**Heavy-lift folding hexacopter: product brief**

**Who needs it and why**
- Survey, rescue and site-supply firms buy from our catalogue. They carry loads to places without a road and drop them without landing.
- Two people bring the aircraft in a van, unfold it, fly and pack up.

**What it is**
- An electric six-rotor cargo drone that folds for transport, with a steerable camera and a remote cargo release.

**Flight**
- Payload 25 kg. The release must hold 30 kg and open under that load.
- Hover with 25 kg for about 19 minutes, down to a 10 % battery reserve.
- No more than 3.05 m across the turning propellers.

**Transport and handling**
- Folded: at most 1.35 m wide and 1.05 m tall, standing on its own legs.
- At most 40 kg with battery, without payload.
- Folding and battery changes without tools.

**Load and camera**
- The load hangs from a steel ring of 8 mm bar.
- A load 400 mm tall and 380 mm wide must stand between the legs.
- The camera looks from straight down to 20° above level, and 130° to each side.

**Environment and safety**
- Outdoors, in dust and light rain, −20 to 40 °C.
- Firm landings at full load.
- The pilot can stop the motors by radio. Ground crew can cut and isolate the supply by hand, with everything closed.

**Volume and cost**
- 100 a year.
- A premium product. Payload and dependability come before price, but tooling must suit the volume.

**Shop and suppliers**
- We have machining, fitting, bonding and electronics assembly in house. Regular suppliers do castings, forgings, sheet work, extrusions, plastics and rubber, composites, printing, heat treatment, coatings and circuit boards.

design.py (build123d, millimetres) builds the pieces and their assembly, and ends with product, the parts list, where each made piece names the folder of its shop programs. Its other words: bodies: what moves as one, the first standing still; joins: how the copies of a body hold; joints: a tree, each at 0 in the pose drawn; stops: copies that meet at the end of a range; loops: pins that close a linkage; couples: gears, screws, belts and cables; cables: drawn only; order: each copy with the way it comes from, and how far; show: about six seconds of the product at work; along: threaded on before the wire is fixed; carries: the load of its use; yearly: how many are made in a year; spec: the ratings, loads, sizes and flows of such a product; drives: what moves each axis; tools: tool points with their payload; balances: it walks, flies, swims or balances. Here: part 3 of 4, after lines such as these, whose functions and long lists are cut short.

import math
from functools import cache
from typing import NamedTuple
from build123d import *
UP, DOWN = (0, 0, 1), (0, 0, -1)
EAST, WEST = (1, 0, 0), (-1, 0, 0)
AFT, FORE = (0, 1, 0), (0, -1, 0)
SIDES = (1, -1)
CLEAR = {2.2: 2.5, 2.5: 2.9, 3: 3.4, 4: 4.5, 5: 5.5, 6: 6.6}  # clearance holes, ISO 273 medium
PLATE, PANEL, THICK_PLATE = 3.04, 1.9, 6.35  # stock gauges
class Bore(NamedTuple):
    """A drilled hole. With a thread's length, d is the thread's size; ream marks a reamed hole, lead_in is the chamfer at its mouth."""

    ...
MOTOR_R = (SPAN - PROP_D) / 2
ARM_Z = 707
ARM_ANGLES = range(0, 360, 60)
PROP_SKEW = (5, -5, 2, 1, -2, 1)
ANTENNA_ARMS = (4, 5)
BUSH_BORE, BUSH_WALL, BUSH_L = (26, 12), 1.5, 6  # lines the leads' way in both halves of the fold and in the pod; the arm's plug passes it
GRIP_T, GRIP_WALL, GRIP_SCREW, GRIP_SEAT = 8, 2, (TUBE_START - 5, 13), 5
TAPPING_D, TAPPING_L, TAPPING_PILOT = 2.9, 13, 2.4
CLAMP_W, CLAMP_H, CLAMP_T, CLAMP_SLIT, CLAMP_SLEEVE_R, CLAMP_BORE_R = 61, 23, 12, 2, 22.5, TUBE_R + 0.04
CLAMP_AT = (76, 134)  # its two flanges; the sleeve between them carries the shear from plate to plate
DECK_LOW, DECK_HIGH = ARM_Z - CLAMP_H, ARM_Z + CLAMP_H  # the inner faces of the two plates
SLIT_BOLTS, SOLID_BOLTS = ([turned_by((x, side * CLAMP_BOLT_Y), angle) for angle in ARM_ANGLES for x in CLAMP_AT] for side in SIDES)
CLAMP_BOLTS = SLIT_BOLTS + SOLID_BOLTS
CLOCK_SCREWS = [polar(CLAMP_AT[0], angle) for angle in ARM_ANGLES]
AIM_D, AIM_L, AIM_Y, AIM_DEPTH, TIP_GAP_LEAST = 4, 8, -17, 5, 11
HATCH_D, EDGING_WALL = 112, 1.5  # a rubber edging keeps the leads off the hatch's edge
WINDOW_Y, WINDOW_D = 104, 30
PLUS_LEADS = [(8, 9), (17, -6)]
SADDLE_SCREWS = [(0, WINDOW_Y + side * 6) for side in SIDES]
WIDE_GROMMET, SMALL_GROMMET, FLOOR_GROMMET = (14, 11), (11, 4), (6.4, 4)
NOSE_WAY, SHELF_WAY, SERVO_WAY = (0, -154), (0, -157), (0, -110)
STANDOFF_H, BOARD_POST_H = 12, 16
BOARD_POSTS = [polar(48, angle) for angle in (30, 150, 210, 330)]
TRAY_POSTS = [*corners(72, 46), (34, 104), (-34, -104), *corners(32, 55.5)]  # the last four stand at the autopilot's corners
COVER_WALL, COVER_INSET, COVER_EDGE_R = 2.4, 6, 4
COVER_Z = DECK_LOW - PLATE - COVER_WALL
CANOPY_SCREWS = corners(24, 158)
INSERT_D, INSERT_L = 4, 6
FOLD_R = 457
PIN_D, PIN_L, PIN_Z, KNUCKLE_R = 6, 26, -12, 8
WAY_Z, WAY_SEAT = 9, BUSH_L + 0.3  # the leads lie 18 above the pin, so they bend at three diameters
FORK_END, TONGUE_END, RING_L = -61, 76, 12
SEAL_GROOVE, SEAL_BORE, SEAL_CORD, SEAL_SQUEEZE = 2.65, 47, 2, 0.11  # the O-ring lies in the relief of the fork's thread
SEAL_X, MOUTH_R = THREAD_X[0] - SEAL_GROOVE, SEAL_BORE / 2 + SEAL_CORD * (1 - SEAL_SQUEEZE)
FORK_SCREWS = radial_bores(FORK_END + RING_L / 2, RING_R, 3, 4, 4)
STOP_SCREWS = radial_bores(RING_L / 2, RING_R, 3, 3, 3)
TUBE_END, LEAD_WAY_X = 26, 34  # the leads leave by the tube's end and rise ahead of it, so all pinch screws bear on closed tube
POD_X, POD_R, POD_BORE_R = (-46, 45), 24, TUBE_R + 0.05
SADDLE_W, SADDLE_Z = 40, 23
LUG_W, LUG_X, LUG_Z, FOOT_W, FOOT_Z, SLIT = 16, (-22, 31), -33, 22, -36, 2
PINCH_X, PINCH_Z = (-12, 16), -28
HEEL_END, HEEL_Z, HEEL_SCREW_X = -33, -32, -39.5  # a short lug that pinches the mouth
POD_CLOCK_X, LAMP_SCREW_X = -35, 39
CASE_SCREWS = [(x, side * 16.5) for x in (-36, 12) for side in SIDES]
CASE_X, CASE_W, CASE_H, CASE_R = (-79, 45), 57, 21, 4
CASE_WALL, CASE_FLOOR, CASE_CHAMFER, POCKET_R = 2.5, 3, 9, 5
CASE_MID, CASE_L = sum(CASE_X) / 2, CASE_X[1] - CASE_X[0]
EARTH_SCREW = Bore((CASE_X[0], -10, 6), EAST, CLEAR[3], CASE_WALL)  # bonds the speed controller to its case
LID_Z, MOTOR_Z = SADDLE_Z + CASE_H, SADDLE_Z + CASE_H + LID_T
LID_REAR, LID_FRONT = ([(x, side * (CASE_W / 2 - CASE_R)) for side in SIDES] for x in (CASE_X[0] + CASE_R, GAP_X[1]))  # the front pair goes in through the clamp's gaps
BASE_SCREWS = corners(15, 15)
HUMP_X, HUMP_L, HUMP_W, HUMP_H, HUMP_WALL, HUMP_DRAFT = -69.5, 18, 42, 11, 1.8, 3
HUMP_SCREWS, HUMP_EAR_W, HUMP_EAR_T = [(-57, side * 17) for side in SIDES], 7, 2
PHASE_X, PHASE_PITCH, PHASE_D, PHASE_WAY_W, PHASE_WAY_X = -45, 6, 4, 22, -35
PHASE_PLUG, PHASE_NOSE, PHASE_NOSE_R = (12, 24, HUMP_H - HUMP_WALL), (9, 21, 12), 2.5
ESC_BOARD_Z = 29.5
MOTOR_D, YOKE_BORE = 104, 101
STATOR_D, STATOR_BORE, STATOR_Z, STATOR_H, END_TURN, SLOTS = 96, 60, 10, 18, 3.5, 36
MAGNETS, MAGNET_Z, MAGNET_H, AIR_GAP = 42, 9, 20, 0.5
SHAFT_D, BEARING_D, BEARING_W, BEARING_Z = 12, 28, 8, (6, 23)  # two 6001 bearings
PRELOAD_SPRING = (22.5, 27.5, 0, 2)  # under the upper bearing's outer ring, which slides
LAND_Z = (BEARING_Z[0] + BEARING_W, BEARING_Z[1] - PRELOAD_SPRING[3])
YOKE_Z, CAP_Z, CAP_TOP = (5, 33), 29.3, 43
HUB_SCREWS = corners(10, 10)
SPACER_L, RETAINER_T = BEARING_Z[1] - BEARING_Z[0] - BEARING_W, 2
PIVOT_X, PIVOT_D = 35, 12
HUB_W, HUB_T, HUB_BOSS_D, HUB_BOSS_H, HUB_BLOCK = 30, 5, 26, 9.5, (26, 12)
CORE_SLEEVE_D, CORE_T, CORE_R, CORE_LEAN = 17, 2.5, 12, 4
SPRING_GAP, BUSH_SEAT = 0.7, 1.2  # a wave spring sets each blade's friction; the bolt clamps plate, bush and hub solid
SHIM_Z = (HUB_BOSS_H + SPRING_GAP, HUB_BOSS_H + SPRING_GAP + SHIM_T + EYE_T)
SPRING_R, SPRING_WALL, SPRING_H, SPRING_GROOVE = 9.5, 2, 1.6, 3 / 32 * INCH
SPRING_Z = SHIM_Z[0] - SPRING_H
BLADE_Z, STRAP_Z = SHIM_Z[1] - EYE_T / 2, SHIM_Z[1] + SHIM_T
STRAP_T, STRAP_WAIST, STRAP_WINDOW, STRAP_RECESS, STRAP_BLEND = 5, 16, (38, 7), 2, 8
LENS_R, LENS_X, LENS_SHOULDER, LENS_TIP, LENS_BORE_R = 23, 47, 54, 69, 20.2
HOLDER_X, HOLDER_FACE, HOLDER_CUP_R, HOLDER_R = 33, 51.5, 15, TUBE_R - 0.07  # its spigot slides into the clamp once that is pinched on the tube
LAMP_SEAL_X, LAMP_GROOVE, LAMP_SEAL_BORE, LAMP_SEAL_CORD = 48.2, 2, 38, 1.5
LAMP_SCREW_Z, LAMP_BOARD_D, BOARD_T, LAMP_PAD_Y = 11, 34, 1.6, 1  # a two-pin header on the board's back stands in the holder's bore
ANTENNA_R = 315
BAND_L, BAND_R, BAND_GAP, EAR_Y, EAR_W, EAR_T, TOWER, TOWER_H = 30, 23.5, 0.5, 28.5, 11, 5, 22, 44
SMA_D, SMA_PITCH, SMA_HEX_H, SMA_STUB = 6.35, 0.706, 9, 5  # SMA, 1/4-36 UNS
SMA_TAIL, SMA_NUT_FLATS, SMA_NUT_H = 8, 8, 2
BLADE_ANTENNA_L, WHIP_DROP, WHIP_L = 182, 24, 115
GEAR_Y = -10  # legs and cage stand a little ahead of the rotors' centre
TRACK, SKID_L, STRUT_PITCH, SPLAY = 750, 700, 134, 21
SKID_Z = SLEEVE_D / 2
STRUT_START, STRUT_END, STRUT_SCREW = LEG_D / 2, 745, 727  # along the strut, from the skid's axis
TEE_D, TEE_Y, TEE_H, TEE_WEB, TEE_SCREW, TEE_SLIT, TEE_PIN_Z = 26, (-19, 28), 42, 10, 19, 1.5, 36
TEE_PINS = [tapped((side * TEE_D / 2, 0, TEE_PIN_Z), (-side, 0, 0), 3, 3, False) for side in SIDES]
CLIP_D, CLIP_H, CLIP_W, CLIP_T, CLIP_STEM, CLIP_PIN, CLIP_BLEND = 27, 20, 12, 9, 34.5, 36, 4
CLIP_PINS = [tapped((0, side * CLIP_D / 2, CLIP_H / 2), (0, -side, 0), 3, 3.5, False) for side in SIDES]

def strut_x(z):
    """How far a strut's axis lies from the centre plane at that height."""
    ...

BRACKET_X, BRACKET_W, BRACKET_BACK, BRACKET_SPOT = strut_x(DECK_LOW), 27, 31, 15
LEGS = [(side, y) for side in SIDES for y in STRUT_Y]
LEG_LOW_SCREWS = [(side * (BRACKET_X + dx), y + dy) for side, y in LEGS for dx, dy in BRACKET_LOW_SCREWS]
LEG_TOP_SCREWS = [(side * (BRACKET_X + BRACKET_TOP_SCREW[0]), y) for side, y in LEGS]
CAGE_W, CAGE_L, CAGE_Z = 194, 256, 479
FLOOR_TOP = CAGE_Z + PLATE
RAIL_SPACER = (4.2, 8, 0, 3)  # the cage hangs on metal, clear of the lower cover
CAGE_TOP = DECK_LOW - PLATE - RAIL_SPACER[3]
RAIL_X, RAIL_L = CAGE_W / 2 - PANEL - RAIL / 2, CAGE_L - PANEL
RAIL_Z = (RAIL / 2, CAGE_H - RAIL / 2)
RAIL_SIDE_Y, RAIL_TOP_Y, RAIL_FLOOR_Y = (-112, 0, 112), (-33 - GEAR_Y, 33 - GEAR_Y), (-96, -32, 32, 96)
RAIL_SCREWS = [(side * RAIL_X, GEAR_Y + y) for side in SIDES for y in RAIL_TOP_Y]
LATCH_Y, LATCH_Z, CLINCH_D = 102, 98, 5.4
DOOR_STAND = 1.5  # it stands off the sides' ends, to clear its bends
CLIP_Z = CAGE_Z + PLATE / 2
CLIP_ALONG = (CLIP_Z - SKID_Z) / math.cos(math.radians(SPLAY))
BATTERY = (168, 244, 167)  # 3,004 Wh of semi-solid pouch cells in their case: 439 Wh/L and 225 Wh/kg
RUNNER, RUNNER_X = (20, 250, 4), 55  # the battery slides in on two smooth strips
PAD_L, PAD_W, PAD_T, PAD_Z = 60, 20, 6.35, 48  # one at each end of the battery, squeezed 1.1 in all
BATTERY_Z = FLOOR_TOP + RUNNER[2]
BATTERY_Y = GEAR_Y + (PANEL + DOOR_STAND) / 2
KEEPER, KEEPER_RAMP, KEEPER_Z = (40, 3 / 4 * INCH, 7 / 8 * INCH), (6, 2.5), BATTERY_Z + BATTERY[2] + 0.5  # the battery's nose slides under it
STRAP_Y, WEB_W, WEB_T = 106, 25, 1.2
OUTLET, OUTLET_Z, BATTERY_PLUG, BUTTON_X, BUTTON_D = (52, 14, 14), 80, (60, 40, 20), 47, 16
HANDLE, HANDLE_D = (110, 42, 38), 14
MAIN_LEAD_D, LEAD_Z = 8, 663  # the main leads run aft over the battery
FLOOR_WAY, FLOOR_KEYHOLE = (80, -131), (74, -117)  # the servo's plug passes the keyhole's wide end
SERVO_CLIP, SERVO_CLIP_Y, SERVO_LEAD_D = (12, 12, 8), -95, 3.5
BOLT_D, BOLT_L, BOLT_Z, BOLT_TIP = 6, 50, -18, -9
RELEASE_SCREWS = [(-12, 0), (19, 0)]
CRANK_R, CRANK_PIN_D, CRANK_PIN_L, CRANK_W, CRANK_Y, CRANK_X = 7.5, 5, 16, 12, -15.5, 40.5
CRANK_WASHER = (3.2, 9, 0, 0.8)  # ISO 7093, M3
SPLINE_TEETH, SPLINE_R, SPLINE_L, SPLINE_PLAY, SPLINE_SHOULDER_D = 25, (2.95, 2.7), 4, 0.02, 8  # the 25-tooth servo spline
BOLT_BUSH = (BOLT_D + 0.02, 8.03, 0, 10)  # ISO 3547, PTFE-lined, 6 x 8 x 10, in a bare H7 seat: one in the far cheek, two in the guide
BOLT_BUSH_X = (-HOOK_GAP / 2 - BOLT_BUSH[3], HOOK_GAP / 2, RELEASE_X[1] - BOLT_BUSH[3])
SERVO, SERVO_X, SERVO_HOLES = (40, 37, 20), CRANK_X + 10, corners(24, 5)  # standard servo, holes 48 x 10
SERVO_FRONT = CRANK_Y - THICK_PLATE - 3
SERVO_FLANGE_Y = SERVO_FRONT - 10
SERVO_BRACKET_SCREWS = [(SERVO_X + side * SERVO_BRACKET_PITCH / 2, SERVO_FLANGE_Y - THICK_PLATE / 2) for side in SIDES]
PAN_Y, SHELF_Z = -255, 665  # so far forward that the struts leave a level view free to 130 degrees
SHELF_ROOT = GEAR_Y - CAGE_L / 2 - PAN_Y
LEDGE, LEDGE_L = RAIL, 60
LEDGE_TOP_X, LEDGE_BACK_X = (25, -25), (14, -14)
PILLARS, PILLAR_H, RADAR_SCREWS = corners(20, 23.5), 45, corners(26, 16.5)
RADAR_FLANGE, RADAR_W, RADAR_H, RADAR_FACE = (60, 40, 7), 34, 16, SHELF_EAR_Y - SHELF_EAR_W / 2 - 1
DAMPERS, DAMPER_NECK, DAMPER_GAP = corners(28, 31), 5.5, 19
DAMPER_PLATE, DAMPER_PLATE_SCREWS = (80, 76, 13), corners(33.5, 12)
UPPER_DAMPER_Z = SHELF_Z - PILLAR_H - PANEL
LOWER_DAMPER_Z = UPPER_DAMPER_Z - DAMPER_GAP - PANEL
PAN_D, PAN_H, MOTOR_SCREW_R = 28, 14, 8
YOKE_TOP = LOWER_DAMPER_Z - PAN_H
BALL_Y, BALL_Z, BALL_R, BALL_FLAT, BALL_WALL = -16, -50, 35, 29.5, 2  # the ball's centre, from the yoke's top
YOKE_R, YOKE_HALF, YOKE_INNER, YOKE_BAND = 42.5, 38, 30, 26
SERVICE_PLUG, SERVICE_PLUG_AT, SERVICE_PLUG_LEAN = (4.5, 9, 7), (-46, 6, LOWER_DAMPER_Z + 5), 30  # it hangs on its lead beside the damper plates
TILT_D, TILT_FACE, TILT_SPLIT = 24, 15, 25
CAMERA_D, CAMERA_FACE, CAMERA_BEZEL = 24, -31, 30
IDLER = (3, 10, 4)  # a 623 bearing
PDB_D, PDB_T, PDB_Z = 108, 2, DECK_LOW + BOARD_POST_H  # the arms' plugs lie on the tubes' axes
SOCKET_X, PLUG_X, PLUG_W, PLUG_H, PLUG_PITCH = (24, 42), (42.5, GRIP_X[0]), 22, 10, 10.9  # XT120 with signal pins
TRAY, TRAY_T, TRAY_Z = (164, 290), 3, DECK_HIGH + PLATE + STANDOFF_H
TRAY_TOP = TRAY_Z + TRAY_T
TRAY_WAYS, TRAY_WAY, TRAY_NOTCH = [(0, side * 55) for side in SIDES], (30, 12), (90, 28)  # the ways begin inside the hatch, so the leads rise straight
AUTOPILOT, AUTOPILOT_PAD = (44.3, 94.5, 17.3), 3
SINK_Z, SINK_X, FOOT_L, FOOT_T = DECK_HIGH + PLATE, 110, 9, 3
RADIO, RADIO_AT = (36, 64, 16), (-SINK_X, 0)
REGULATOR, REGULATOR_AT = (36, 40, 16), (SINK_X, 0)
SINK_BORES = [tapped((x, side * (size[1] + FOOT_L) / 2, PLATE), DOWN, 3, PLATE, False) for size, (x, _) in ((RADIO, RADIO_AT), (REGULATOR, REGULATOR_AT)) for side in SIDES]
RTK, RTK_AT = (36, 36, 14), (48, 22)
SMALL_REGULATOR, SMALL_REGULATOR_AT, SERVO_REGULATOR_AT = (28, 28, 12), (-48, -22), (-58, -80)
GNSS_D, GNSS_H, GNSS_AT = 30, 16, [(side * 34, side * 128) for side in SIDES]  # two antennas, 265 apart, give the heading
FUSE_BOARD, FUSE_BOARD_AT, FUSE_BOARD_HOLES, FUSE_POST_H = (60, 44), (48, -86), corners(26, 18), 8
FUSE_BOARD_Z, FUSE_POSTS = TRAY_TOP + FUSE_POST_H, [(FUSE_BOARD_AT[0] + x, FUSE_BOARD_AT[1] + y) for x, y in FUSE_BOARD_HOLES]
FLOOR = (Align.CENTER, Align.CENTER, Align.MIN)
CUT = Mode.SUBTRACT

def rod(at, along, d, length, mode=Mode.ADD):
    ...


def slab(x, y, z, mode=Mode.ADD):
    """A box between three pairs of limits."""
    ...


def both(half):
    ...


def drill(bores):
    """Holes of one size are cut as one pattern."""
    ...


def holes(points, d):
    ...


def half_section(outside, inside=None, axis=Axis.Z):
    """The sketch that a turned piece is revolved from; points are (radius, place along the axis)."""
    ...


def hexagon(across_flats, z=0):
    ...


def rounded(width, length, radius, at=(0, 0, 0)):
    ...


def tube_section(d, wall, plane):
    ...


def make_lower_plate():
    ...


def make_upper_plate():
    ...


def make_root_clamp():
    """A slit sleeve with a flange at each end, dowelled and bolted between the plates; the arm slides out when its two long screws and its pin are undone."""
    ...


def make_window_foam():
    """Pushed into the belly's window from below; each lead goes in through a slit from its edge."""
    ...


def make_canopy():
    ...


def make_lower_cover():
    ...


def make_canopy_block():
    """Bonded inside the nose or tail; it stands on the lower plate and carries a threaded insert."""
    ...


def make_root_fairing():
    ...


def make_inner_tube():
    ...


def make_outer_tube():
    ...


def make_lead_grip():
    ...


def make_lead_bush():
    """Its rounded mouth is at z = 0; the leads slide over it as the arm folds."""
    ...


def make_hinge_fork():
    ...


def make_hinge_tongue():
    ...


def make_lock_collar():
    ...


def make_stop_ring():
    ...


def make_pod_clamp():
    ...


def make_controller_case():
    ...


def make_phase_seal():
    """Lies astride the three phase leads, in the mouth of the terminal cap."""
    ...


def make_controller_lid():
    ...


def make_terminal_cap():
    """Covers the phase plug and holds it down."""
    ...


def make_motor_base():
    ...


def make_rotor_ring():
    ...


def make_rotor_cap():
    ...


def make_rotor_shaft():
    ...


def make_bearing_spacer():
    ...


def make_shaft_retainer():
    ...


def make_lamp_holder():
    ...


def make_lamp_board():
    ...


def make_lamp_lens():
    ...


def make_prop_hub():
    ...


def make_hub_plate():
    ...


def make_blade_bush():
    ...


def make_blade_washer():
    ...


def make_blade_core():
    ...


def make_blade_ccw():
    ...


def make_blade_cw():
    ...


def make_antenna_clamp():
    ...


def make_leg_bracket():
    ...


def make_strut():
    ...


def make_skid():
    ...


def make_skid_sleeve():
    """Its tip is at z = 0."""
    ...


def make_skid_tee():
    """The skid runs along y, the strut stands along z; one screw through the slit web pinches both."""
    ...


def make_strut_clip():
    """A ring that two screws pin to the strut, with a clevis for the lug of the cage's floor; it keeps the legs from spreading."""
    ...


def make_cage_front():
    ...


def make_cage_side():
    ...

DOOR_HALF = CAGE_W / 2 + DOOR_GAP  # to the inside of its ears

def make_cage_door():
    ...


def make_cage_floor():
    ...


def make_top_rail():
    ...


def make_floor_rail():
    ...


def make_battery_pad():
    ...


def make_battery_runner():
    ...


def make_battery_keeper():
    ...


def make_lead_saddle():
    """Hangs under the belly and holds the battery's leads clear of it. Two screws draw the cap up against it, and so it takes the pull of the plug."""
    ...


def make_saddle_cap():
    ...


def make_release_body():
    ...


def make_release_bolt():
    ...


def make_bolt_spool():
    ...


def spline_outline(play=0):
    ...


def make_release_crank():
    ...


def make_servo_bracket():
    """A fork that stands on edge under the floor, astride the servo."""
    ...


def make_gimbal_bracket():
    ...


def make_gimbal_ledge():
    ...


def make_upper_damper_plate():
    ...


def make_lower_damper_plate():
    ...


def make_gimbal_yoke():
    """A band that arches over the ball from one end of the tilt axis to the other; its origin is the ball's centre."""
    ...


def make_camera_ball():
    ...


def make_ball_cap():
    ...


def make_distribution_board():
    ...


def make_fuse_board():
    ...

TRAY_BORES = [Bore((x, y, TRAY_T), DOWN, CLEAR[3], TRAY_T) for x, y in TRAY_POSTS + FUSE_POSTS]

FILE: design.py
def make_avionics_tray():
    with BuildPart() as tray:
        with BuildSketch() as outline:
            Rectangle(*TRAY)
            chamfer(outline.vertices(), 40)
            fillet(outline.vertices(), 6)
            with Locations(*TRAY_WAYS):
                SlotOverall(*TRAY_WAY, mode=CUT)
            with Locations((0, -TRAY[1] / 2)):  # the leads to the nose and the servo go down here
                SlotOverall(*TRAY_NOTCH, rotation=90, mode=CUT)
        extrude(amount=TRAY_T)
        drill(TRAY_BORES)
    return tray.part


# ================================================================ Bought parts, to their catalogue sizes
BUTTON_HEADS = {2.5: (4.7, 1.4, 1.5), 3: (5.7, 1.65, 2), 4: (7.6, 2.2, 2.5), 5: (9.5, 2.75, 3), 6: (10.5, 3.3, 4)}  # ISO 7380: head, height, key
CAP_HEADS = {3: (5.5, 3, 2.5), 4: (7, 4, 3)}  # ISO 4762
LOCK_NUTS = {3: (5.5, 2.4, 4), 4: (7, 3.2, 5)}  # ISO 10511: across flats, hexagon, overall


@cache
def make_button_screw(size, length):
    head, height, key = BUTTON_HEADS[size]
    with BuildPart() as screw:
        with BuildSketch(Plane.XZ):
            with BuildLine():
                Polyline((0.21 * head + 0.1, height), (0, height), (0, -length), (size / 2, -length), (size / 2, 0), (head / 2, 0), (head / 2, 0.15 * height))
                RadiusArc((head / 2, 0.15 * height), (0.21 * head + 0.1, height), -0.6 * head)
            make_face()
        revolve(axis=Axis.Z)
        extrude(hexagon(key, height), -0.6 * height, mode=CUT)
    return screw.part


@cache
def make_cap_screw(size, length):
    head, height, key = CAP_HEADS[size]
    with BuildPart() as screw:
        revolve(half_section([(size / 2, -length), (size / 2, 0), (head / 2, 0), (head / 2, 0.9 * height), (0.45 * head, height)]), Axis.Z)
        extrude(hexagon(key, height), -0.55 * height, mode=CUT)
    return screw.part


@cache
def make_lock_nut(size):
    flats, hexagon_h, height = LOCK_NUTS[size]
    with BuildPart() as nut:
        extrude(hexagon(flats), hexagon_h)
        rod((0, 0, 0), UP, 0.93 * flats, height)
        rod((0, 0, 0), UP, size, height, CUT)
    return nut.part


def make_ring(bore, outside, z0, z1):
    """A bearing's ring, a washer, a spacer, a threaded insert, or a wave spring at its fitted height."""
    with BuildPart() as ring:
        extrude(tube_section(outside, (outside - bore) / 2, Plane.XY.offset(z0)), z1 - z0)
    return ring.part


def make_dowel(d, length):
    with BuildPart() as dowel:
        Cylinder(d / 2, length, align=FLOOR)
        chamfer(dowel.edges().filter_by(GeomType.CIRCLE), d / 10)
    return dowel.part


def make_o_ring(bore, cord):
    with BuildPart() as ring:
        Torus((bore + cord) / 2, cord / 2)
    return ring.part


def make_lens_screw():
    with BuildPart() as screw:
        revolve(half_section([(0.3, -13), (1.1, -11.2), (1.1, 0), (2.1, 0), (2.1, 1.05), (1.4, 1.8)]), Axis.Z)
    return screw.part


def make_grip_screw():
    with BuildPart() as screw:
        revolve(half_section([(0.3, -TAPPING_L), (TAPPING_D / 2, 2.3 - TAPPING_L), (TAPPING_D / 2, 0), (2.75, 0), (2.75, 1.4), (1.8, 2.4)]), Axis.Z)
    return screw.part


def make_clinch_nut():
    with BuildPart() as nut:
        revolve(half_section([(CLINCH_D / 2, -0.9), (CLINCH_D / 2, 0), (3.95, 0), (3.95, 2)], [(2, -0.9), (2, 2)]), Axis.Z)
    return nut.part


def make_thumb_screw():
    with BuildPart() as screw:
        revolve(half_section([(2, -8), (2, 0), (4.5, 0), (4.5, 4), (7, 4), (7, 9.5), (6.3, 10)]), Axis.Z)
        with PolarLocations(7.3, 12), Locations((0, 0, 4)):
            Cylinder(0.9, 6, align=FLOOR, mode=CUT)
    return screw.part


def make_hexagon_spacer(flats, height, thread):
    """A standoff, or a plain nut."""
    with BuildPart() as spacer:
        extrude(hexagon(flats), height)
        rod((0, 0, 0), UP, thread, height, CUT)
    return spacer.part


def make_pillar():
    with BuildPart() as pillar:
        Cylinder(2.5, PILLAR_H, align=FLOOR)
        rod((0, 0, 0), UP, 3, 9, CUT)
        rod((0, 0, PILLAR_H), DOWN, 3, 9, CUT)
    return pillar.part


def make_grommet(hole, bore, grip):
    """A slit grommet, or a length of edging laid round a hole. Where the bore is much smaller than the hole, it is pierced in a thin membrane."""
    rim = hole / 2 + 1.8
    with BuildPart() as grommet:
        revolve(half_section([(rim, -1.5), (rim, 0), (hole / 2, 0), (hole / 2, grip), (rim, grip), (rim, grip + 1.5)], [(bore / 2, -1.5), (bore / 2, grip + 1.5)]), Axis.Z)
        if hole - bore > 2 * EDGING_WALL:
            rod((0, 0, -0.7), UP, hole - 2.4, grip + 3, CUT)
        slab((0, rim), both(0.15), (-1.5, grip + 1.5), CUT)
    return grommet.part


def make_lead_clip():
    width, length, height = SERVO_CLIP
    with BuildPart() as clip:
        extrude(rounded(width, length, 2), -1.5)
        slab(both(SERVO_LEAD_D / 2 + 1.2), both(length / 4), (-height, 0))
        rod((0, -length / 2, -height / 2), AFT, SERVO_LEAD_D + 0.3, length, CUT)
        slab(both(1), both(length / 2), (-height, -height / 2), CUT)
    return clip.part


def make_stator():
    with BuildPart() as stator:
        with BuildSketch(Plane.XY.offset(STATOR_Z)):  # the laminations' pole shoes and yoke
            Circle(STATOR_D / 2)
            with PolarLocations(STATOR_D / 2, SLOTS, 180 / SLOTS):
                Rectangle(28, 1.4, mode=CUT)
            Circle(STATOR_BORE / 2, mode=CUT)
        extrude(amount=STATOR_H)
        with BuildSketch(Plane.XY.offset(STATOR_Z - END_TURN)):  # a coil on each tooth
            with PolarLocations(0, SLOTS):
                Polygon((35, -2.5), (46, -3.45), (46, 3.45), (35, 2.5), align=None)
        extrude(amount=STATOR_H + 2 * END_TURN)
        extrude(tube_section(87, 6, Plane.XY.offset(STATOR_Z - END_TURN)), -1)  # the phase connections
        slab((PHASE_X, PHASE_WAY_X - 2), both(1.5 * PHASE_PITCH), (0.2, STATOR_Z - END_TURN))  # the leads leave this potted block
    return stator.part


def make_magnet_ring():
    with BuildPart() as magnets:
        with BuildSketch(Plane.XY.offset(MAGNET_Z)):
            Circle(YOKE_BORE / 2 - 0.03)
            Circle(STATOR_D / 2 + AIR_GAP, mode=CUT)
            with PolarLocations(STATOR_D / 2 + AIR_GAP, MAGNETS):
                Rectangle(2.6, 1.2, mode=CUT)
        extrude(amount=MAGNET_H)
    return magnets.part


def phase_nose(z):
    """The section of the phase plug's nose; its cut corner is the key."""
    with BuildSketch(Plane((HUMP_X, 0, z))) as sketch:
        Rectangle(*PHASE_NOSE[:2])
        key, *others = sketch.vertices().sort_by(lambda v: v.X + v.Y)
        chamfer(key, 4)
        fillet(others, PHASE_NOSE_R)
    return sketch.sketch


def make_phase_plug():
    with BuildPart() as plug:
        extrude(rounded(*PHASE_PLUG[:2], 1.5, (HUMP_X, 0, 0)), PHASE_PLUG[2])
        extrude(phase_nose(0), -PHASE_NOSE[2])
        chamfer(plug.edges().group_by(Axis.Z)[0], 0.8)
    return plug.part


def make_speed_controller():
    floor, top, rear = SADDLE_Z + CASE_FLOOR, ESC_BOARD_Z + BOARD_T, CASE_X[0] + CASE_WALL
    earth = (rear, EARTH_SCREW.at[1], SADDLE_Z + EARTH_SCREW.at[2])
    with BuildPart() as esc:
        with BuildSketch(Plane((CASE_MID, 0, ESC_BOARD_Z))) as board:
            Rectangle(CASE_L - 8, CASE_W - 9)
            chamfer(board.vertices(), CASE_CHAMFER)
            holes([(x - CASE_MID, y) for x, y in CASE_SCREWS], 7)  # the case's screws and their key pass here
            holes([(x - CASE_MID, y) for x, y in LID_FRONT], 2 * CASE_R + 3)
        extrude(amount=BOARD_T)
        slab((rear, 22), both(13), (floor, ESC_BOARD_Z))  # the heat spreader under the transistors
        slab((rear, rear + 9), (earth[1] - 3, earth[1] + 3), (floor, floor + 6))
        for x in (22, 33):  # capacitors
            rod((x, -12.5, top + 4.8), AFT, 10, 25)
        extrude(rounded(*PHASE_PLUG[:2], 1.5, (HUMP_X, 0, top)), LID_Z - top - 0.5)  # the phase socket
        extrude(phase_nose(MOTOR_Z), -PHASE_NOSE[2] - 0.5, mode=CUT)
        with Locations((-14, 0, top)), GridLocations(11, 26, 3, 2):
            Box(8, 10, 2.3, align=FLOOR)
        rod(earth, EAST, 3, 7.5, CUT)
    return esc.part


def make_arm_socket():
    with BuildPart() as socket:
        slab(SOCKET_X, both(PLUG_W / 2), (0, PLUG_H))
        chamfer(socket.edges().filter_by(Axis.X).group_by(Axis.Y)[-1].sort_by(Axis.Z)[-1], 3)  # the key
        slab((SOCKET_X[1] - 10, SOCKET_X[1]), both(PLUG_W / 2 - 2.5), (2, PLUG_H - 2), CUT)
    return socket.part


def make_arm_plug():
    with BuildPart() as plug:
        slab(PLUG_X, both(PLUG_W / 2), (0.3, PLUG_H))
        fillet(plug.edges().filter_by(Axis.X), 2)
        slab((PLUG_X[0] - 9, PLUG_X[0]), both(PLUG_W / 2 - 2.5), (2, PLUG_H - 2))
    return plug.part


def make_service_plug():
    """Its lead enters at z = 0."""
    width, length, height = SERVICE_PLUG
    with BuildPart() as plug:
        extrude(rounded(width, length, 0.5), -height)
        with Locations((0, 0, -height)), GridLocations(0, 2, 1, 4):
            Box(1, 1, 4, align=FLOOR, mode=CUT)
    return plug.part


def make_current_sensor():
    """Both plus leads pass through it."""
    middle = (Vector(PLUS_LEADS[0]) + Vector(PLUS_LEADS[1])) / 2
    with BuildPart() as sensor:
        with BuildSketch():
            SlotCenterPoint(middle, PLUS_LEADS[0], 18)
            SlotCenterPoint(middle, PLUS_LEADS[0], MAIN_LEAD_D + 1, mode=CUT)
        extrude(amount=-9)
    return sensor.part


def make_battery():
    width, length, height = BATTERY
    rear = length / 2
    with BuildPart() as battery:
        Box(width, length, height, align=FLOOR)
        fillet(battery.edges().filter_by(Axis.Z), 12)
        slab(both(HANDLE[0] / 2), (rear - HANDLE[1], rear), (height - HANDLE[2], height), CUT)
        rod((-HANDLE[0] / 2, rear - HANDLE_D / 2 - 1, height - HANDLE_D / 2 - 1), EAST, HANDLE_D, HANDLE[0])
        slab(both(OUTLET[0] / 2), (rear - OUTLET[1] - 1, rear), (OUTLET_Z - OUTLET[2] / 2, OUTLET_Z + OUTLET[2] / 2), CUT)
        rod((BUTTON_X, rear, OUTLET_Z), AFT, BUTTON_D, 4)
    return battery.part


def make_battery_plug():
    width, length, height = BATTERY_PLUG
    rear = BATTERY[1] / 2
    with BuildPart() as plug:
        slab(both(width / 2), (rear, rear + length), (OUTLET_Z - height / 2, OUTLET_Z + height / 2))
        for side in SIDES:  # hollows for the fingers
            rod((side * (width / 2 + 8), rear + length - 14, OUTLET_Z - height / 2), UP, 24, height, CUT)
        slab(both(OUTLET[0] / 2), (rear - OUTLET[1], rear), (OUTLET_Z - OUTLET[2] / 2, OUTLET_Z + OUTLET[2] / 2))
    return plug.part


def make_battery_strap():
    height = BATTERY_Z + BATTERY[2] - CAGE_Z
    with BuildPart() as strap:
        with BuildSketch(Plane.XZ), Locations((0, height / 2)):
            RectangleRounded(BATTERY[0] + 2 * WEB_T, height + 2 * WEB_T, WEB_T)
            Rectangle(BATTERY[0], height, mode=CUT)
        extrude(amount=WEB_W / 2, both=True)
    return strap.part


def make_module(size, feet=False):
    """A boxed electronic unit with a row of cooling ribs; with feet, its metal base has a screw hole at each end."""
    width, length, height = size
    with BuildPart() as module:
        extrude(rounded(width, length, 3), height)
        with Locations((0, 0, height)), GridLocations(6, 0, 4, 1):
            Box(3, length - 10, 3, mode=CUT)
        if feet:
            extrude(rounded(width / 2, length + 2 * FOOT_L, 3), FOOT_T)
            drill([Bore((0, side * (length + FOOT_L) / 2, 0), UP, CLEAR[3], FOOT_T) for side in SIDES])
    return module.part


def make_autopilot():
    with BuildPart() as autopilot:
        extrude(rounded(*AUTOPILOT[:2], 4), AUTOPILOT[2])
        extrude(rounded(38.4, 38.4, 3, (0, 0, 9)), 22)  # the module with the inertial sensors
        with Locations((0, 0, AUTOPILOT[2])), GridLocations(14, 66, 3, 2):
            Box(11, 5, 8, mode=CUT)
    return autopilot.part


def make_autopilot_pad():
    with BuildPart() as pad:
        extrude(rounded(AUTOPILOT[0] - 4, AUTOPILOT[1] - 8, 4), AUTOPILOT_PAD)
    return pad.part


def make_gnss_antenna():
    with BuildPart() as antenna:
        Cylinder(GNSS_D / 2, GNSS_H, align=FLOOR)
        fillet(antenna.edges().sort_by(Axis.Z)[-1], 5)
    return antenna.part


def make_sma_jack():
    with BuildPart() as jack:
        extrude(hexagon(9), SMA_HEX_H)
        rod((0, 0, -SMA_TAIL), UP, SMA_D, SMA_TAIL + SMA_HEX_H + SMA_STUB)
    return jack.part


def make_blade_antenna():
    with BuildPart() as antenna:
        rod((0, 0, 0), UP, 10.5, 16)
        loft([rounded(*row[:2], row[0] / 2 - 0.3, (0, 0, row[2])) for row in ((8.5, 9, 15), (9, 13, 24), (7, 11.5, BLADE_ANTENNA_L - 25), (3, 9.5, BLADE_ANTENNA_L))], ruled=True)
        rod((0, 0, 0), UP, SMA_D, SMA_STUB, CUT)
    return antenna.part


def make_whip_antenna():
    with BuildPart() as antenna:
        rod((0, 0, 0), UP, 9.5, WHIP_DROP + 5)
        with Locations(Plane((0, 0, WHIP_DROP), z_dir=WEST)):
            Cone(4.2, 3, WHIP_L, align=FLOOR)
        rod((0, 0, 0), UP, SMA_D, SMA_STUB, CUT)
    return antenna.part

def make_radar():
    width, length, flange = RADAR_FLANGE
    with BuildPart() as radar:
        extrude(rounded(width, length, 2), -flange)
        extrude(rounded(RADAR_W, length / 2 - RADAR_FACE, 2, (0, (length / 2 + RADAR_FACE) / 2, 0)), -RADAR_H)
        slab(both(15), (RADAR_FACE, RADAR_FACE + 1), (-3, 3 - RADAR_H), CUT)  # the window
        for x, y in RADAR_SCREWS:
            rod((x, y, 0), DOWN, 3, flange, CUT)
    return radar.part


def make_damper():
    neck, top = DAMPER_NECK / 2, DAMPER_GAP + PANEL
    with BuildPart() as damper:
        revolve(half_section([(3.2, -PANEL - 1.5), (4.2, -PANEL), (neck, -PANEL), (neck, 0), (4.2, 0), (4.2, DAMPER_GAP), (neck, DAMPER_GAP), (neck, top), (4.2, top), (3.2, top + 1.5)]), Axis.Z)
        with Locations((0, 0, DAMPER_GAP / 2)):
            Sphere(6.5)
        rod((0, 0, -2 * PANEL), UP, 3, top + 3 * PANEL, CUT)
    return damper.part


def make_motor_half(d, length, screws_along):
    """Half of a gimbal motor: its mounting face at z = 0, with two M2.5 holes."""
    with BuildPart() as half:
        Cylinder(d / 2, length, align=FLOOR)
        for side in SIDES:
            rod(Vector(screws_along) * side * MOTOR_SCREW_R, UP, 2.5, 4.5, CUT)
    return half.part


def make_camera():
    with BuildPart() as camera:
        rod((0, CAMERA_FACE, 0), AFT, CAMERA_D, 22)
        rod((0, CAMERA_FACE, 0), FORE, CAMERA_BEZEL, 2.5)
        chamfer(camera.edges().sort_by(Axis.Y)[0], 1)
        rod((0, CAMERA_FACE - 1, 0), FORE, 20, 2, CUT)
        rod((0, CAMERA_FACE, 0), FORE, 12, 2)  # the front lens
    return camera.part


def make_servo():
    width, length, height = SERVO
    with BuildPart() as servo:
        slab((SERVO_X - width / 2, SERVO_X + width / 2), (SERVO_FRONT - length, SERVO_FRONT), (BOLT_Z - height / 2, BOLT_Z + height / 2))
        slab((SERVO_X - 27.5, SERVO_X + 27.5), (SERVO_FLANGE_Y, SERVO_FLANGE_Y + 2.5), (BOLT_Z - 9.5, BOLT_Z + 9.5))
        drill([Bore((SERVO_X + x, SERVO_FLANGE_Y, BOLT_Z + z), AFT, 4.2, 2.5) for x, z in SERVO_HOLES])
        rod((CRANK_X, SERVO_FRONT, BOLT_Z), FORE, SPLINE_SHOULDER_D + 0.1, 6, CUT)
    return servo.part


def make_servo_spline():
    with BuildPart() as spline:
        with BuildSketch():
            Polygon(*spline_outline(), align=None)
        extrude(amount=SPLINE_L)
        rod((0, 0, 0), DOWN, SPLINE_SHOULDER_D, 8.9)
        rod((0, 0, SPLINE_L), DOWN, 3, 7, CUT)
    return spline.part


# ================================================================ Where things stand
def seat(at, way):
    """The place of a screw or nut that bears at that point and whose head looks that way."""
    return Plane(at, z_dir=way).location


def seats(bores):
    return [seat(bore.at, -Vector(bore.along)) for bore in bores]


def flat_seats(points, z, way):
    return [seat((x, y, z), way) for x, y in points]


def each(frames, places, piece):
    return [frame * place * piece for frame in frames for place in places]


HERE = [Location()]
ARM = [Rot(0, 0, angle) * Pos(0, 0, ARM_Z) for angle in ARM_ANGLES]
FOLD = [arm * Pos(FOLD_R, 0, 0) for arm in ARM]
POD = [arm * Pos(MOTOR_R, 0, 0) for arm in ARM]
MOTOR = [pod * Pos(0, 0, MOTOR_Z) for pod in POD]
ROTOR = [motor * Rot(0, 0, 90 + skew) for motor, skew in zip(MOTOR, PROP_SKEW)]
HUB = [rotor * Pos(0, 0, CAP_TOP) for rotor in ROTOR]
PIVOTS = [Rot(0, 0, angle) * Pos(PIVOT_X, 0, 0) for angle in (0, 180)]
MAST = [ARM[k] * Pos(ANTENNA_R, 0, 0) for k in ANTENNA_ARMS]
FLIP = [Location(), Rot(180, 0, 0)]
ALONG_X = Rot(0, 90, 0)
LEG = [Pos(side * TRACK / 2, y, SKID_Z) * Rot(0, -side * SPLAY, 0) for side, y in LEGS]
OUTBOARD = [Rot(0, 0, 90 - 90 * side) for side, _ in LEGS]
CLIP = [Pos(side * strut_x(CLIP_Z), y, CLIP_Z) * turn for (side, y), turn in zip(LEGS, OUTBOARD)]
STRUT = [leg * turn for leg, turn in zip(LEG, OUTBOARD)]
CAGE = [Pos(0, GEAR_Y, FLOOR_TOP)]
CAGE_FRONT, DOOR_INSIDE = GEAR_Y - CAGE_L / 2, GEAR_Y + CAGE_L / 2 + DOOR_STAND
UNDER = Pos(0, 0, CAGE_Z)
CRANK = UNDER * Plane((CRANK_X, CRANK_Y - THICK_PLATE, BOLT_Z), EAST, AFT).location
PAN = Pos(0, PAN_Y, 0)
BALL = PAN * Pos(0, BALL_Y, YOKE_TOP + BALL_Z)
SERVICE = PAN * Pos(*SERVICE_PLUG_AT) * Rot(0, SERVICE_PLUG_LEAN, 0)
SOCKET = [Rot(0, 0, angle) * Pos(0, 0, PDB_Z + PDB_T) for angle in ARM_ANGLES]
PACK = Pos(0, BATTERY_Y, BATTERY_Z)
FUSES = Pos(*FUSE_BOARD_AT, FUSE_BOARD_Z)
FOLD_BUSHES = [Plane((side * (WAY_SEAT - BUSH_L), 0, WAY_Z), AFT, (side, 0, 0)).location for side in SIDES]
POD_BUSH = Plane((LEAD_WAY_X, 0, SADDLE_Z + BUSH_L), AFT, DOWN).location
INNER_RING, OUTER_RING = (SHAFT_D, 17.1, 0, BEARING_W), (17.3, BEARING_D, 0, BEARING_W)

if __name__ == "__main__":
    button, cap_screw, lock_nut = make_button_screw, make_cap_screw, make_lock_nut
    pad, insert, standoff, jack = make_battery_pad(), make_ring(3, INSERT_D, -INSERT_L, 0), make_hexagon_spacer(5.5, STANDOFF_H, 3), make_sma_jack()
    tee, strut, bracket, clip = make_skid_tee(), make_strut(), make_leg_bracket(), make_strut_clip()
    assembly = Compound(children=[
        Pos(0, 0, DECK_LOW - PLATE) * make_lower_plate(),  # Lower plate-1
        Pos(0, 0, DECK_HIGH) * make_upper_plate(),  # Upper plate-1
        Pos(0, 0, DECK_HIGH) * make_grommet(HATCH_D, HATCH_D - 2 * EDGING_WALL, PLATE),  # Hatch edging-1
        *each(ARM, HERE, make_root_clamp()),  # Root clamp
        *each(ARM, [Pos(x, AIM_Y, AIM_DEPTH - AIM_L - CLAMP_H) for x in CLAMP_AT], make_dowel(AIM_D, AIM_L)),  # Clamp dowel
        *each(HERE, flat_seats(CLAMP_BOLTS, DECK_LOW - PLATE, DOWN) + flat_seats(SOLID_BOLTS, DECK_HIGH + PLATE, UP), button(5, 12)),  # Plate screw
        *each(HERE, flat_seats(SLIT_BOLTS, DECK_HIGH + PLATE, UP), button(5, 35)),  # Clamp screw
        *each(HERE, flat_seats(CLOCK_SCREWS, DECK_HIGH + PLATE, UP), button(3, 10)),  # Root pin screw
        Location() * make_canopy(),  # Canopy-1
        Location() * make_lower_cover(),  # Lower cover-1
        *each(HERE, [Pos(x, y, DECK_LOW) * Rot(0, 0, 180 * (y < 0)) for x, y in CANOPY_SCREWS], make_canopy_block()),  # Canopy block
        *each(HERE, flat_seats(CANOPY_SCREWS, DECK_LOW, DOWN), insert),  # Canopy insert
        *each(HERE, flat_seats(CANOPY_SCREWS, COVER_Z, DOWN), button(3, 12)),  # Canopy screw
        *each(ARM, HERE, make_root_fairing()),  # Root fairing
        *each(ARM, HERE, make_inner_tube()),  # Inner tube
        *each(ARM, FLIP, make_lead_grip()),  # Lead grip
        *each(ARM, [flip * Pos(*GRIP_SCREW, GRIP_SEAT) for flip in FLIP], make_grip_screw()),  # Grip screw
        *each(FOLD, HERE, make_hinge_fork()),  # Hinge fork
        *each(FOLD, seats(FORK_SCREWS), button(3, 5)),  # Fork screw
        *each(FOLD, [seat((0, -PIN_L / 2, PIN_Z), AFT)], make_dowel(PIN_D, PIN_L)),  # Hinge pin
        *each(FOLD, HERE, make_hinge_tongue()),  # Hinge tongue
        *each(FOLD, [Pos(SEAL_X + SEAL_GROOVE / 2, 0, 0) * ALONG_X], make_o_ring(SEAL_BORE, SEAL_CORD)),  # Collar seal
        *each(FOLD, HERE, make_lock_collar()),  # Lock collar
        *each(ARM, [*(Pos(FOLD_R, 0, 0) * place for place in FOLD_BUSHES), Pos(MOTOR_R, 0, 0) * POD_BUSH], make_lead_bush()),  # Lead bush
        *each(FOLD, [Pos(TONGUE_END, 0, 0)], make_stop_ring()),  # Stop ring
        *each(FOLD, [Pos(TONGUE_END, 0, 0) * place for place in seats(STOP_SCREWS)], button(3, 5)),  # Ring screw
        *each(ARM, HERE, make_outer_tube()),  # Outer tube
        *each(POD, HERE, make_pod_clamp()),  # Pod clamp
        *each(POD, [seat((x, LUG_W / 2, PINCH_Z), AFT) for x in PINCH_X], cap_screw(4, 16)),  # Pinch screw
        *each(POD, [seat((HEEL_SCREW_X, -LUG_W / 2, PINCH_Z), FORE)], cap_screw(3, 16)),  # Heel screw
        *each(POD, [seat((POD_CLOCK_X, POD_R, 0), AFT)], button(3, 6)),  # Pod pin screw
        *each(POD, [Pos(0, 0, SADDLE_Z)], make_controller_case()),  # Controller case
        *each(POD, flat_seats(CASE_SCREWS, SADDLE_Z + CASE_FLOOR, UP), button(3, 8)),  # Case screw
        *each(POD, HERE, make_speed_controller()),  # Speed controller
        *each(POD, [Pos(0, 0, SADDLE_Z) * place for place in seats([EARTH_SCREW])], button(3, 8)),  # Earth screw
        *each(POD, [Pos(0, 0, LID_Z)], make_controller_lid()),  # Controller lid
        *each(POD, flat_seats(LID_FRONT, SADDLE_Z, DOWN), cap_screw(3, 25)),  # Lid screw
        *each(MOTOR, HERE, make_phase_plug()),  # Phase plug
        *each(MOTOR, HERE, make_terminal_cap()),  # Terminal cap
        *each(MOTOR, flat_seats(HUMP_SCREWS, HUMP_EAR_T, UP), button(3, 6)),  # Terminal cap screw
        *each(MOTOR, flat_seats(LID_REAR, 0, UP), button(3, 10)),  # Rear lid screw
        *each(MOTOR, HERE, make_motor_base()),  # Motor base
        *each(POD, flat_seats(BASE_SCREWS, LID_Z, DOWN), button(4, 10)),  # Base screw
        *each(MOTOR, HERE, make_phase_seal()),  # Phase seal
        *each(MOTOR, HERE, make_stator()),  # Stator
        *each(MOTOR, [Pos(0, 0, z) for z in BEARING_Z], make_ring(*OUTER_RING)),  # Bearing outer ring
        *each(MOTOR, [Pos(0, 0, LAND_Z[1])], make_ring(*PRELOAD_SPRING)),  # Preload spring
        *each(ROTOR, [Pos(0, 0, z) for z in BEARING_Z], make_ring(*INNER_RING)),  # Bearing inner ring
        *each(ROTOR, [Pos(0, 0, BEARING_Z[0] + BEARING_W)], make_bearing_spacer()),  # Bearing spacer
        *each(ROTOR, HERE, make_rotor_shaft()),  # Rotor shaft
        *each(ROTOR, [Pos(0, 0, BEARING_Z[0] - RETAINER_T)], make_shaft_retainer()),  # Shaft retainer
        *each(ROTOR, [seat((0, 0, BEARING_Z[0] - RETAINER_T), DOWN)], button(5, 10)),  # Retainer screw
        *each(ROTOR, HERE, make_rotor_cap()),  # Rotor cap
        *each(ROTOR, HERE, make_rotor_ring()),  # Rotor ring
        *each(ROTOR, HERE, make_magnet_ring()),  # Magnet ring
        *each(HUB, HERE, make_prop_hub()),  # Prop hub
        *each(HUB, flat_seats(HUB_SCREWS, HUB_T, UP), cap_screw(4, 16)),  # Hub screw
        *each(HUB, [Pos(0, 0, STRAP_Z)], make_hub_plate()),  # Hub plate
        *each(HUB, [pivot * Pos(0, 0, HUB_BOSS_H - BUSH_SEAT) for pivot in PIVOTS], make_blade_bush()),  # Blade bush
        *each(HUB, [pivot * Pos(0, 0, SPRING_Z) for pivot in PIVOTS], make_ring(2 * SPRING_R - SPRING_WALL, 2 * SPRING_R + SPRING_WALL, 0, SPRING_H)),  # Blade spring
        *each(HUB, [pivot * Pos(0, 0, z) for z in SHIM_Z for pivot in PIVOTS], make_blade_washer()),  # Blade washer
        *each(HUB, [pivot * Pos(0, 0, STRAP_Z + STRAP_T) for pivot in PIVOTS], button(6, 30)),  # Blade bolt
        *each(HUB[0::2], [pivot * Pos(0, 0, BLADE_Z) for pivot in PIVOTS], make_blade_ccw()),  # Blade CCW
        *each(HUB[1::2], [pivot * Pos(0, 0, BLADE_Z) for pivot in PIVOTS], make_blade_cw()),  # Blade CW
        *[hub * pivot * Pos(0, 0, BLADE_Z) * Rot(0, 0, CORE_LEAN * (-1) ** k) * make_blade_core() for k, hub in enumerate(HUB) for pivot in PIVOTS],  # Blade core
        *each(POD, HERE, make_lamp_holder()),  # Lamp holder
        *each(POD, [seat((LAMP_SCREW_X, side * POD_R, 0), (0, side, 0)) for side in SIDES], button(3, 8)),  # Holder screw
        *each(POD, [Pos(HOLDER_FACE, 0, 0) * ALONG_X], make_lamp_board()),  # Lamp board
        *each(POD, [Pos(LAMP_SEAL_X + LAMP_GROOVE / 2, 0, 0) * ALONG_X], make_o_ring(LAMP_SEAL_BORE, LAMP_SEAL_CORD)),  # Lens seal
        *each(POD, HERE, make_lamp_lens()),  # Lamp lens
        *each(POD, [seat((LENS_X, 0, side * LAMP_SCREW_Z), WEST) for side in SIDES], make_lens_screw()),  # Lens screw
        *each(MAST, FLIP, make_antenna_clamp()),  # Antenna clamp
        *each(MAST, [seat((0, side * EAR_Y, BAND_GAP + EAR_T), UP) for side in SIDES], cap_screw(3, 16)),  # Antenna screw
        *each(MAST, [seat((0, side * EAR_Y, -BAND_GAP - EAR_T), DOWN) for side in SIDES], lock_nut(3)),  # Antenna nut
        *each(MAST, [flip * Pos(0, 0, TOWER_H) for flip in FLIP], jack),  # Antenna jack
        *each(MAST, [flip * Pos(0, 0, TOWER_H - SMA_STUB - SMA_NUT_H) for flip in FLIP], make_hexagon_spacer(SMA_NUT_FLATS, SMA_NUT_H, SMA_D)),  # Jack nut
        *each(MAST, [Pos(0, 0, TOWER_H + SMA_HEX_H)], make_blade_antenna()),  # Blade antenna
        *each(MAST, [FLIP[1] * Pos(0, 0, TOWER_H + SMA_HEX_H)], make_whip_antenna()),  # Whip antenna
        *[Pos(side * BRACKET_X, y, DECK_LOW) * turn * bracket for (side, y), turn in zip(LEGS, OUTBOARD)],  # Leg bracket
        *each(HERE, flat_seats(LEG_LOW_SCREWS, DECK_LOW - PLATE, DOWN), button(4, 10)),  # Bracket low screw
        *each(HERE, flat_seats(LEG_TOP_SCREWS, DECK_HIGH + PLATE, UP), button(4, 10)),  # Bracket top screw
        *each(STRUT, HERE, strut),  # Strut
        *each(STRUT, [seat((BRACKET_SPOT, 0, STRUT_SCREW), EAST)], button(4, 8)),  # Strut screw
        *each(LEG, HERE, tee),  # Skid tee
        *each(LEG, [seat((-TEE_WEB / 2, TEE_SCREW, TEE_SCREW), WEST)], cap_screw(4, 16)),  # Tee screw
        *each(LEG, [seat((TEE_WEB / 2, TEE_SCREW, TEE_SCREW), EAST)], lock_nut(4)),  # Tee nut
        *each(LEG, seats(TEE_PINS), button(3, 5)),  # Tee pin screw
        *each(HERE, [Pos(side * TRACK / 2, GEAR_Y, SKID_Z) * Rot(0, 0, 90) for side in SIDES], make_skid()),  # Skid
        *each(HERE, [seat((side * TRACK / 2, GEAR_Y + end * SKID_L / 2, SKID_Z), (0, -end, 0)) for side in SIDES for end in SIDES], make_skid_sleeve()),  # Skid sleeve
        *each(STRUT, [Pos(0, 0, CLIP_ALONG)], clip),  # Strut clip
        *each(STRUT, [Pos(0, 0, CLIP_ALONG) * place for place in seats(CLIP_PINS)], button(3, 5)),  # Clip pin screw
        *each(CLIP, [seat((-CLIP_PIN, 0, CLIP_T / 2), UP)], cap_screw(3, 16)),  # Clip screw
        *each(CLIP, [seat((-CLIP_PIN, 0, -CLIP_T / 2), DOWN)], lock_nut(3)),  # Clip nut
        Pos(0, GEAR_Y, CAGE_Z) * make_cage_floor(),  # Cage floor-1
        Pos(0, CAGE_FRONT + PANEL, FLOOR_TOP) * Rot(90, 0, 0) * make_cage_front(),  # Cage front-1
        *each(CAGE, [Plane((x, 0, 0), AFT, EAST).location for x in (CAGE_W / 2 - PANEL, -CAGE_W / 2)], make_cage_side()),  # Cage side
        Pos(0, DOOR_INSIDE + PANEL, FLOOR_TOP) * Rot(90, 0, 0) * make_cage_door(),  # Cage door-1
        *each(CAGE, [Pos(side * RAIL_X, 0, RAIL_Z[1]) for side in SIDES], make_top_rail()),  # Top rail
        *each(CAGE, [Pos(side * RAIL_X, 0, RAIL_Z[0]) for side in SIDES], make_floor_rail()),  # Floor rail
        *each(HERE, flat_seats(RAIL_SCREWS, DECK_LOW, UP), button(4, 14)),  # Top rail screw
        *each(HERE, flat_seats(RAIL_SCREWS, CAGE_TOP, UP), make_ring(*RAIL_SPACER)),  # Rail spacer
        *each(CAGE, flat_seats([(side * RAIL_X, y) for side in SIDES for y in RAIL_FLOOR_Y], -PLATE, DOWN), button(4, 12)),  # Floor screw
        *each(CAGE, [seat((side * CAGE_W / 2, y, z), (side, 0, 0)) for side in SIDES for y in RAIL_SIDE_Y for z in RAIL_Z], button(3, 8)),  # Side screw
        *each(CAGE, [seat((side * RAIL_X, -CAGE_L / 2, z), FORE) for side in SIDES for z in RAIL_Z], button(3, 8)),  # Front screw
        *each(CAGE, [seat((side * (CAGE_W / 2 - PANEL), LATCH_Y, LATCH_Z), (-side, 0, 0)) for side in SIDES], make_clinch_nut()),  # Door nut
        *each(CAGE, [seat((side * (DOOR_HALF + PANEL), LATCH_Y, LATCH_Z), (side, 0, 0)) for side in SIDES], make_thumb_screw()),  # Thumb screw
        *each(CAGE, [Pos(0, y - GEAR_Y, PAD_Z) * Rot(turn, 0, 0) for y, turn in ((CAGE_FRONT + PANEL, -90), (DOOR_INSIDE, 90))], pad),  # Battery pad
        *each(CAGE, [Pos(side * RUNNER_X, 0, 0) for side in SIDES], make_battery_runner()),  # Battery runner
        Pos(0, CAGE_FRONT + PANEL, KEEPER_Z) * make_battery_keeper(),  # Battery keeper-1
        Pos(0, WINDOW_Y, LEAD_Z) * make_lead_saddle(),  # Lead saddle-1
        Pos(0, WINDOW_Y, LEAD_Z) * make_saddle_cap(),  # Saddle cap-1
        *each(HERE, flat_seats(SADDLE_SCREWS, LEAD_Z, UP), insert),  # Saddle insert
        *each(HERE, flat_seats(SADDLE_SCREWS, DECK_LOW, UP), button(3, 25)),  # Saddle screw
        PACK * make_battery(),  # Battery-1
        PACK * make_battery_plug(),  # Battery plug-1
        UNDER * Pos(0, GEAR_Y + STRAP_Y, 0) * make_battery_strap(),  # Battery strap-1
        UNDER * make_release_body(),  # Release body-1
        *each([UNDER], [Pos(x, 0, BOLT_Z) * ALONG_X for x in BOLT_BUSH_X], make_ring(*BOLT_BUSH)),  # Bolt bush
        *each(HERE, flat_seats(RELEASE_SCREWS, FLOOR_TOP, UP), button(5, 10)),  # Release screw
        UNDER * Pos(BOLT_TIP, 0, BOLT_Z) * ALONG_X * make_release_bolt(),  # Release bolt-1
        UNDER * Pos(0, 0, BOLT_Z) * make_bolt_spool(),  # Bolt spool-1
        UNDER * Pos(SERVO_X, SERVO_FLANGE_Y, 0) * Rot(90, 0, 0) * make_servo_bracket(),  # Servo bracket-1
        *each(HERE, flat_seats(SERVO_BRACKET_SCREWS, FLOOR_TOP, UP), button(3, 8)),  # Servo bracket screw
        UNDER * make_servo(),  # Release servo-1
        *each([UNDER], [seat((SERVO_X + x, SERVO_FLANGE_Y + 2.5, BOLT_Z + z), AFT) for x, z in SERVO_HOLES], button(3, 8)),  # Servo screw
        CRANK * make_servo_spline(),  # Servo spline-1
        CRANK * make_release_crank(),  # Release crank-1
        CRANK * Pos(0, 0, THICK_PLATE) * make_ring(*CRANK_WASHER),  # Crank washer-1
        CRANK * Pos(0, 0, THICK_PLATE + CRANK_WASHER[3]) * button(3, 8),  # Crank screw-1
        CRANK * Pos(-CRANK_R, 0, 0) * make_dowel(CRANK_PIN_D, CRANK_PIN_L),  # Crank pin-1
        PAN * Pos(0, SHELF_ROOT - LEDGE / 2, SHELF_Z - LEDGE / 2) * make_gimbal_ledge(),  # Gimbal ledge-1
        *each(HERE, [seat((x, CAGE_FRONT + PANEL + KEEPER[1], SHELF_Z - LEDGE / 2), AFT) for x in LEDGE_BACK_X], button(4, 30)),  # Ledge screw
        PAN * Pos(0, 0, SHELF_Z) * make_gimbal_bracket(),  # Gimbal bracket-1
        *each([PAN], flat_seats([(x, SHELF_ROOT - LEDGE / 2) for x in LEDGE_TOP_X] + RADAR_SCREWS + PILLARS, SHELF_Z + PLATE, UP), button(3, 8)),  # Gimbal top screw
        PAN * Pos(0, 0, SHELF_Z) * make_radar(),  # Obstacle radar-1
        *each([PAN], flat_seats(PILLARS, SHELF_Z - PILLAR_H, UP), make_pillar()),  # Gimbal pillar
        PAN * Pos(0, 0, UPPER_DAMPER_Z) * make_upper_damper_plate(),  # Upper damper plate-1
        *each([PAN], flat_seats(PILLARS, UPPER_DAMPER_Z, DOWN), button(3, 8)),  # Pillar screw
        *each([PAN], flat_seats(DAMPER_PLATE_SCREWS, UPPER_DAMPER_Z + PANEL, UP), button(3, 8)),  # Damper plate screw
        *each([PAN], flat_seats(DAMPER_PLATE_SCREWS, UPPER_DAMPER_Z, DOWN), lock_nut(3)),  # Damper plate nut
        *each([PAN], flat_seats(DAMPERS, LOWER_DAMPER_Z + PANEL, UP), make_damper()),  # Damper
        PAN * Pos(0, 0, LOWER_DAMPER_Z) * make_lower_damper_plate(),  # Lower damper plate-1
        PAN * Pos(0, 24, LOWER_DAMPER_Z + PANEL) * make_module((32, 22, 9)),  # Gimbal controller-1
        SERVICE * make_service_plug(),  # Service plug-1
        PAN * Pos(0, 0, LOWER_DAMPER_Z) * FLIP[1] * make_motor_half(PAN_D, PAN_H / 2 - 0.1, EAST),  # Pan stator-1
        *each([PAN], flat_seats([(side * MOTOR_SCREW_R, 0) for side in SIDES], LOWER_DAMPER_Z + PANEL, UP), button(2.5, 5)),  # Pan stator screw
        PAN * Pos(0, 0, YOKE_TOP) * make_motor_half(PAN_D, PAN_H / 2, AFT),  # Pan rotor-1
        *each([PAN], flat_seats([(0, side * MOTOR_SCREW_R) for side in SIDES], YOKE_TOP - 4, DOWN), button(2.5, 8)),  # Pan rotor screw
        BALL * make_gimbal_yoke(),  # Gimbal yoke-1
        BALL * Pos(YOKE_INNER, 0, 0) * Rot(0, -90, 0) * make_motor_half(TILT_D, YOKE_INNER - TILT_SPLIT, AFT),  # Tilt stator-1
        *each([BALL], [seat((YOKE_INNER + 6, side * MOTOR_SCREW_R, 0), EAST) for side in SIDES], button(2.5, 10)),  # Tilt stator screw
        BALL * Pos(TILT_FACE, 0, 0) * ALONG_X * make_motor_half(TILT_D, TILT_SPLIT - TILT_FACE - 0.1, EAST),  # Tilt rotor-1

        *each([BALL], [seat((TILT_FACE - BALL_WALL, 0, side * MOTOR_SCREW_R), WEST) for side in SIDES], button(2.5, 6)),  # Tilt rotor screw
        BALL * make_camera_ball(),  # Camera ball-1
        BALL * make_camera(),  # Camera-1
        BALL * make_ball_cap(),  # Ball cap-1
        BALL * Pos(-BALL_FLAT, 0, 0) * ALONG_X * make_ring(5.4, IDLER[1], 0, IDLER[2]),  # Idler outer ring-1
        BALL * Pos(-BALL_FLAT, 0, 0) * ALONG_X * make_ring(IDLER[0], 5.2, 0, IDLER[2]),  # Idler inner ring-1
        BALL * Pos(-YOKE_HALF, 0, 0) * ALONG_X * make_dowel(IDLER[0], 14),  # Tilt pin-1
        *each(HERE, flat_seats(TRAY_POSTS, DECK_HIGH + PLATE, UP), standoff),  # Standoff
        *each(HERE, flat_seats(BOARD_POSTS, DECK_LOW, UP), make_hexagon_spacer(5.5, BOARD_POST_H, 3)),  # Board standoff
        Pos(0, 0, PDB_Z) * make_distribution_board(),  # Distribution board-1
        *each(HERE, flat_seats(BOARD_POSTS, PDB_Z + PDB_T, UP) + flat_seats(TRAY_POSTS, TRAY_TOP, UP), button(3, 8)),  # Standoff screw
        *each(HERE, flat_seats(BOARD_POSTS, DECK_LOW - PLATE, DOWN) + flat_seats(TRAY_POSTS, DECK_HIGH, DOWN), button(3, 8)),  # Standoff foot screw
        *each(SOCKET, HERE, make_arm_socket()),  # Arm socket
        *each(SOCKET, HERE, make_arm_plug()),  # Arm plug
        Pos(0, 0, PDB_Z) * make_current_sensor(),  # Current sensor-1
        Pos(0, 0, COVER_Z) * make_window_foam(),  # Window foam-1
        Pos(*NOSE_WAY, COVER_Z) * make_grommet(*WIDE_GROMMET, PLATE + COVER_WALL),  # Grommet-1
        Pos(*SHELF_WAY, SHELF_Z) * make_grommet(*WIDE_GROMMET, PLATE),  # Bracket grommet-1
        Pos(*SERVO_WAY, COVER_Z) * make_grommet(*SMALL_GROMMET, PLATE + COVER_WALL),  # Small grommet-1
        Pos(*FLOOR_WAY, CAGE_Z) * make_grommet(*FLOOR_GROMMET, PLATE),  # Floor grommet-1
        Pos(FLOOR_WAY[0], SERVO_CLIP_Y, CAGE_Z) * make_lead_clip(),  # Lead clip-1
        Pos(0, 0, TRAY_Z) * make_avionics_tray(),  # Avionics tray-1
        Pos(0, 0, TRAY_TOP) * make_autopilot_pad(),  # Damping pad-1
        Pos(0, 0, TRAY_TOP + AUTOPILOT_PAD) * make_autopilot(),  # Flight controller-1
        Pos(*RADIO_AT, SINK_Z) * make_module(RADIO, True),  # Radio-1
        Pos(*RTK_AT, TRAY_TOP) * make_module(RTK),  # RTK receiver-1
        Pos(*REGULATOR_AT, SINK_Z) * make_module(REGULATOR, True),  # Regulator-1
        *each(HERE, flat_seats([bore.at[:2] for bore in SINK_BORES], SINK_Z + FOOT_T, UP), button(3, 6)),  # Module screw
        Pos(*SERVO_REGULATOR_AT, TRAY_TOP) * make_module(SMALL_REGULATOR),  # Servo regulator-1
        Pos(*SMALL_REGULATOR_AT, TRAY_TOP) * make_module(SMALL_REGULATOR),  # Autopilot regulator-1
        *each(HERE, flat_seats(GNSS_AT, TRAY_TOP, UP), make_gnss_antenna()),  # GNSS antenna
        *each(HERE, flat_seats(FUSE_POSTS, TRAY_TOP, UP), make_hexagon_spacer(5.5, FUSE_POST_H, 3)),  # Short standoff
        FUSES * make_fuse_board(),  # Fuse board-1
        *each(HERE, flat_seats(FUSE_POSTS, FUSE_BOARD_Z + BOARD_T, UP) + flat_seats(FUSE_POSTS, TRAY_Z, DOWN), button(3, 6)),  # Fuse board screw
    ])


# ================================================================ The product
BLACK, CARBON, STEEL = "#1b1b1d anodised", "#232325 anodised", "stainless steel"
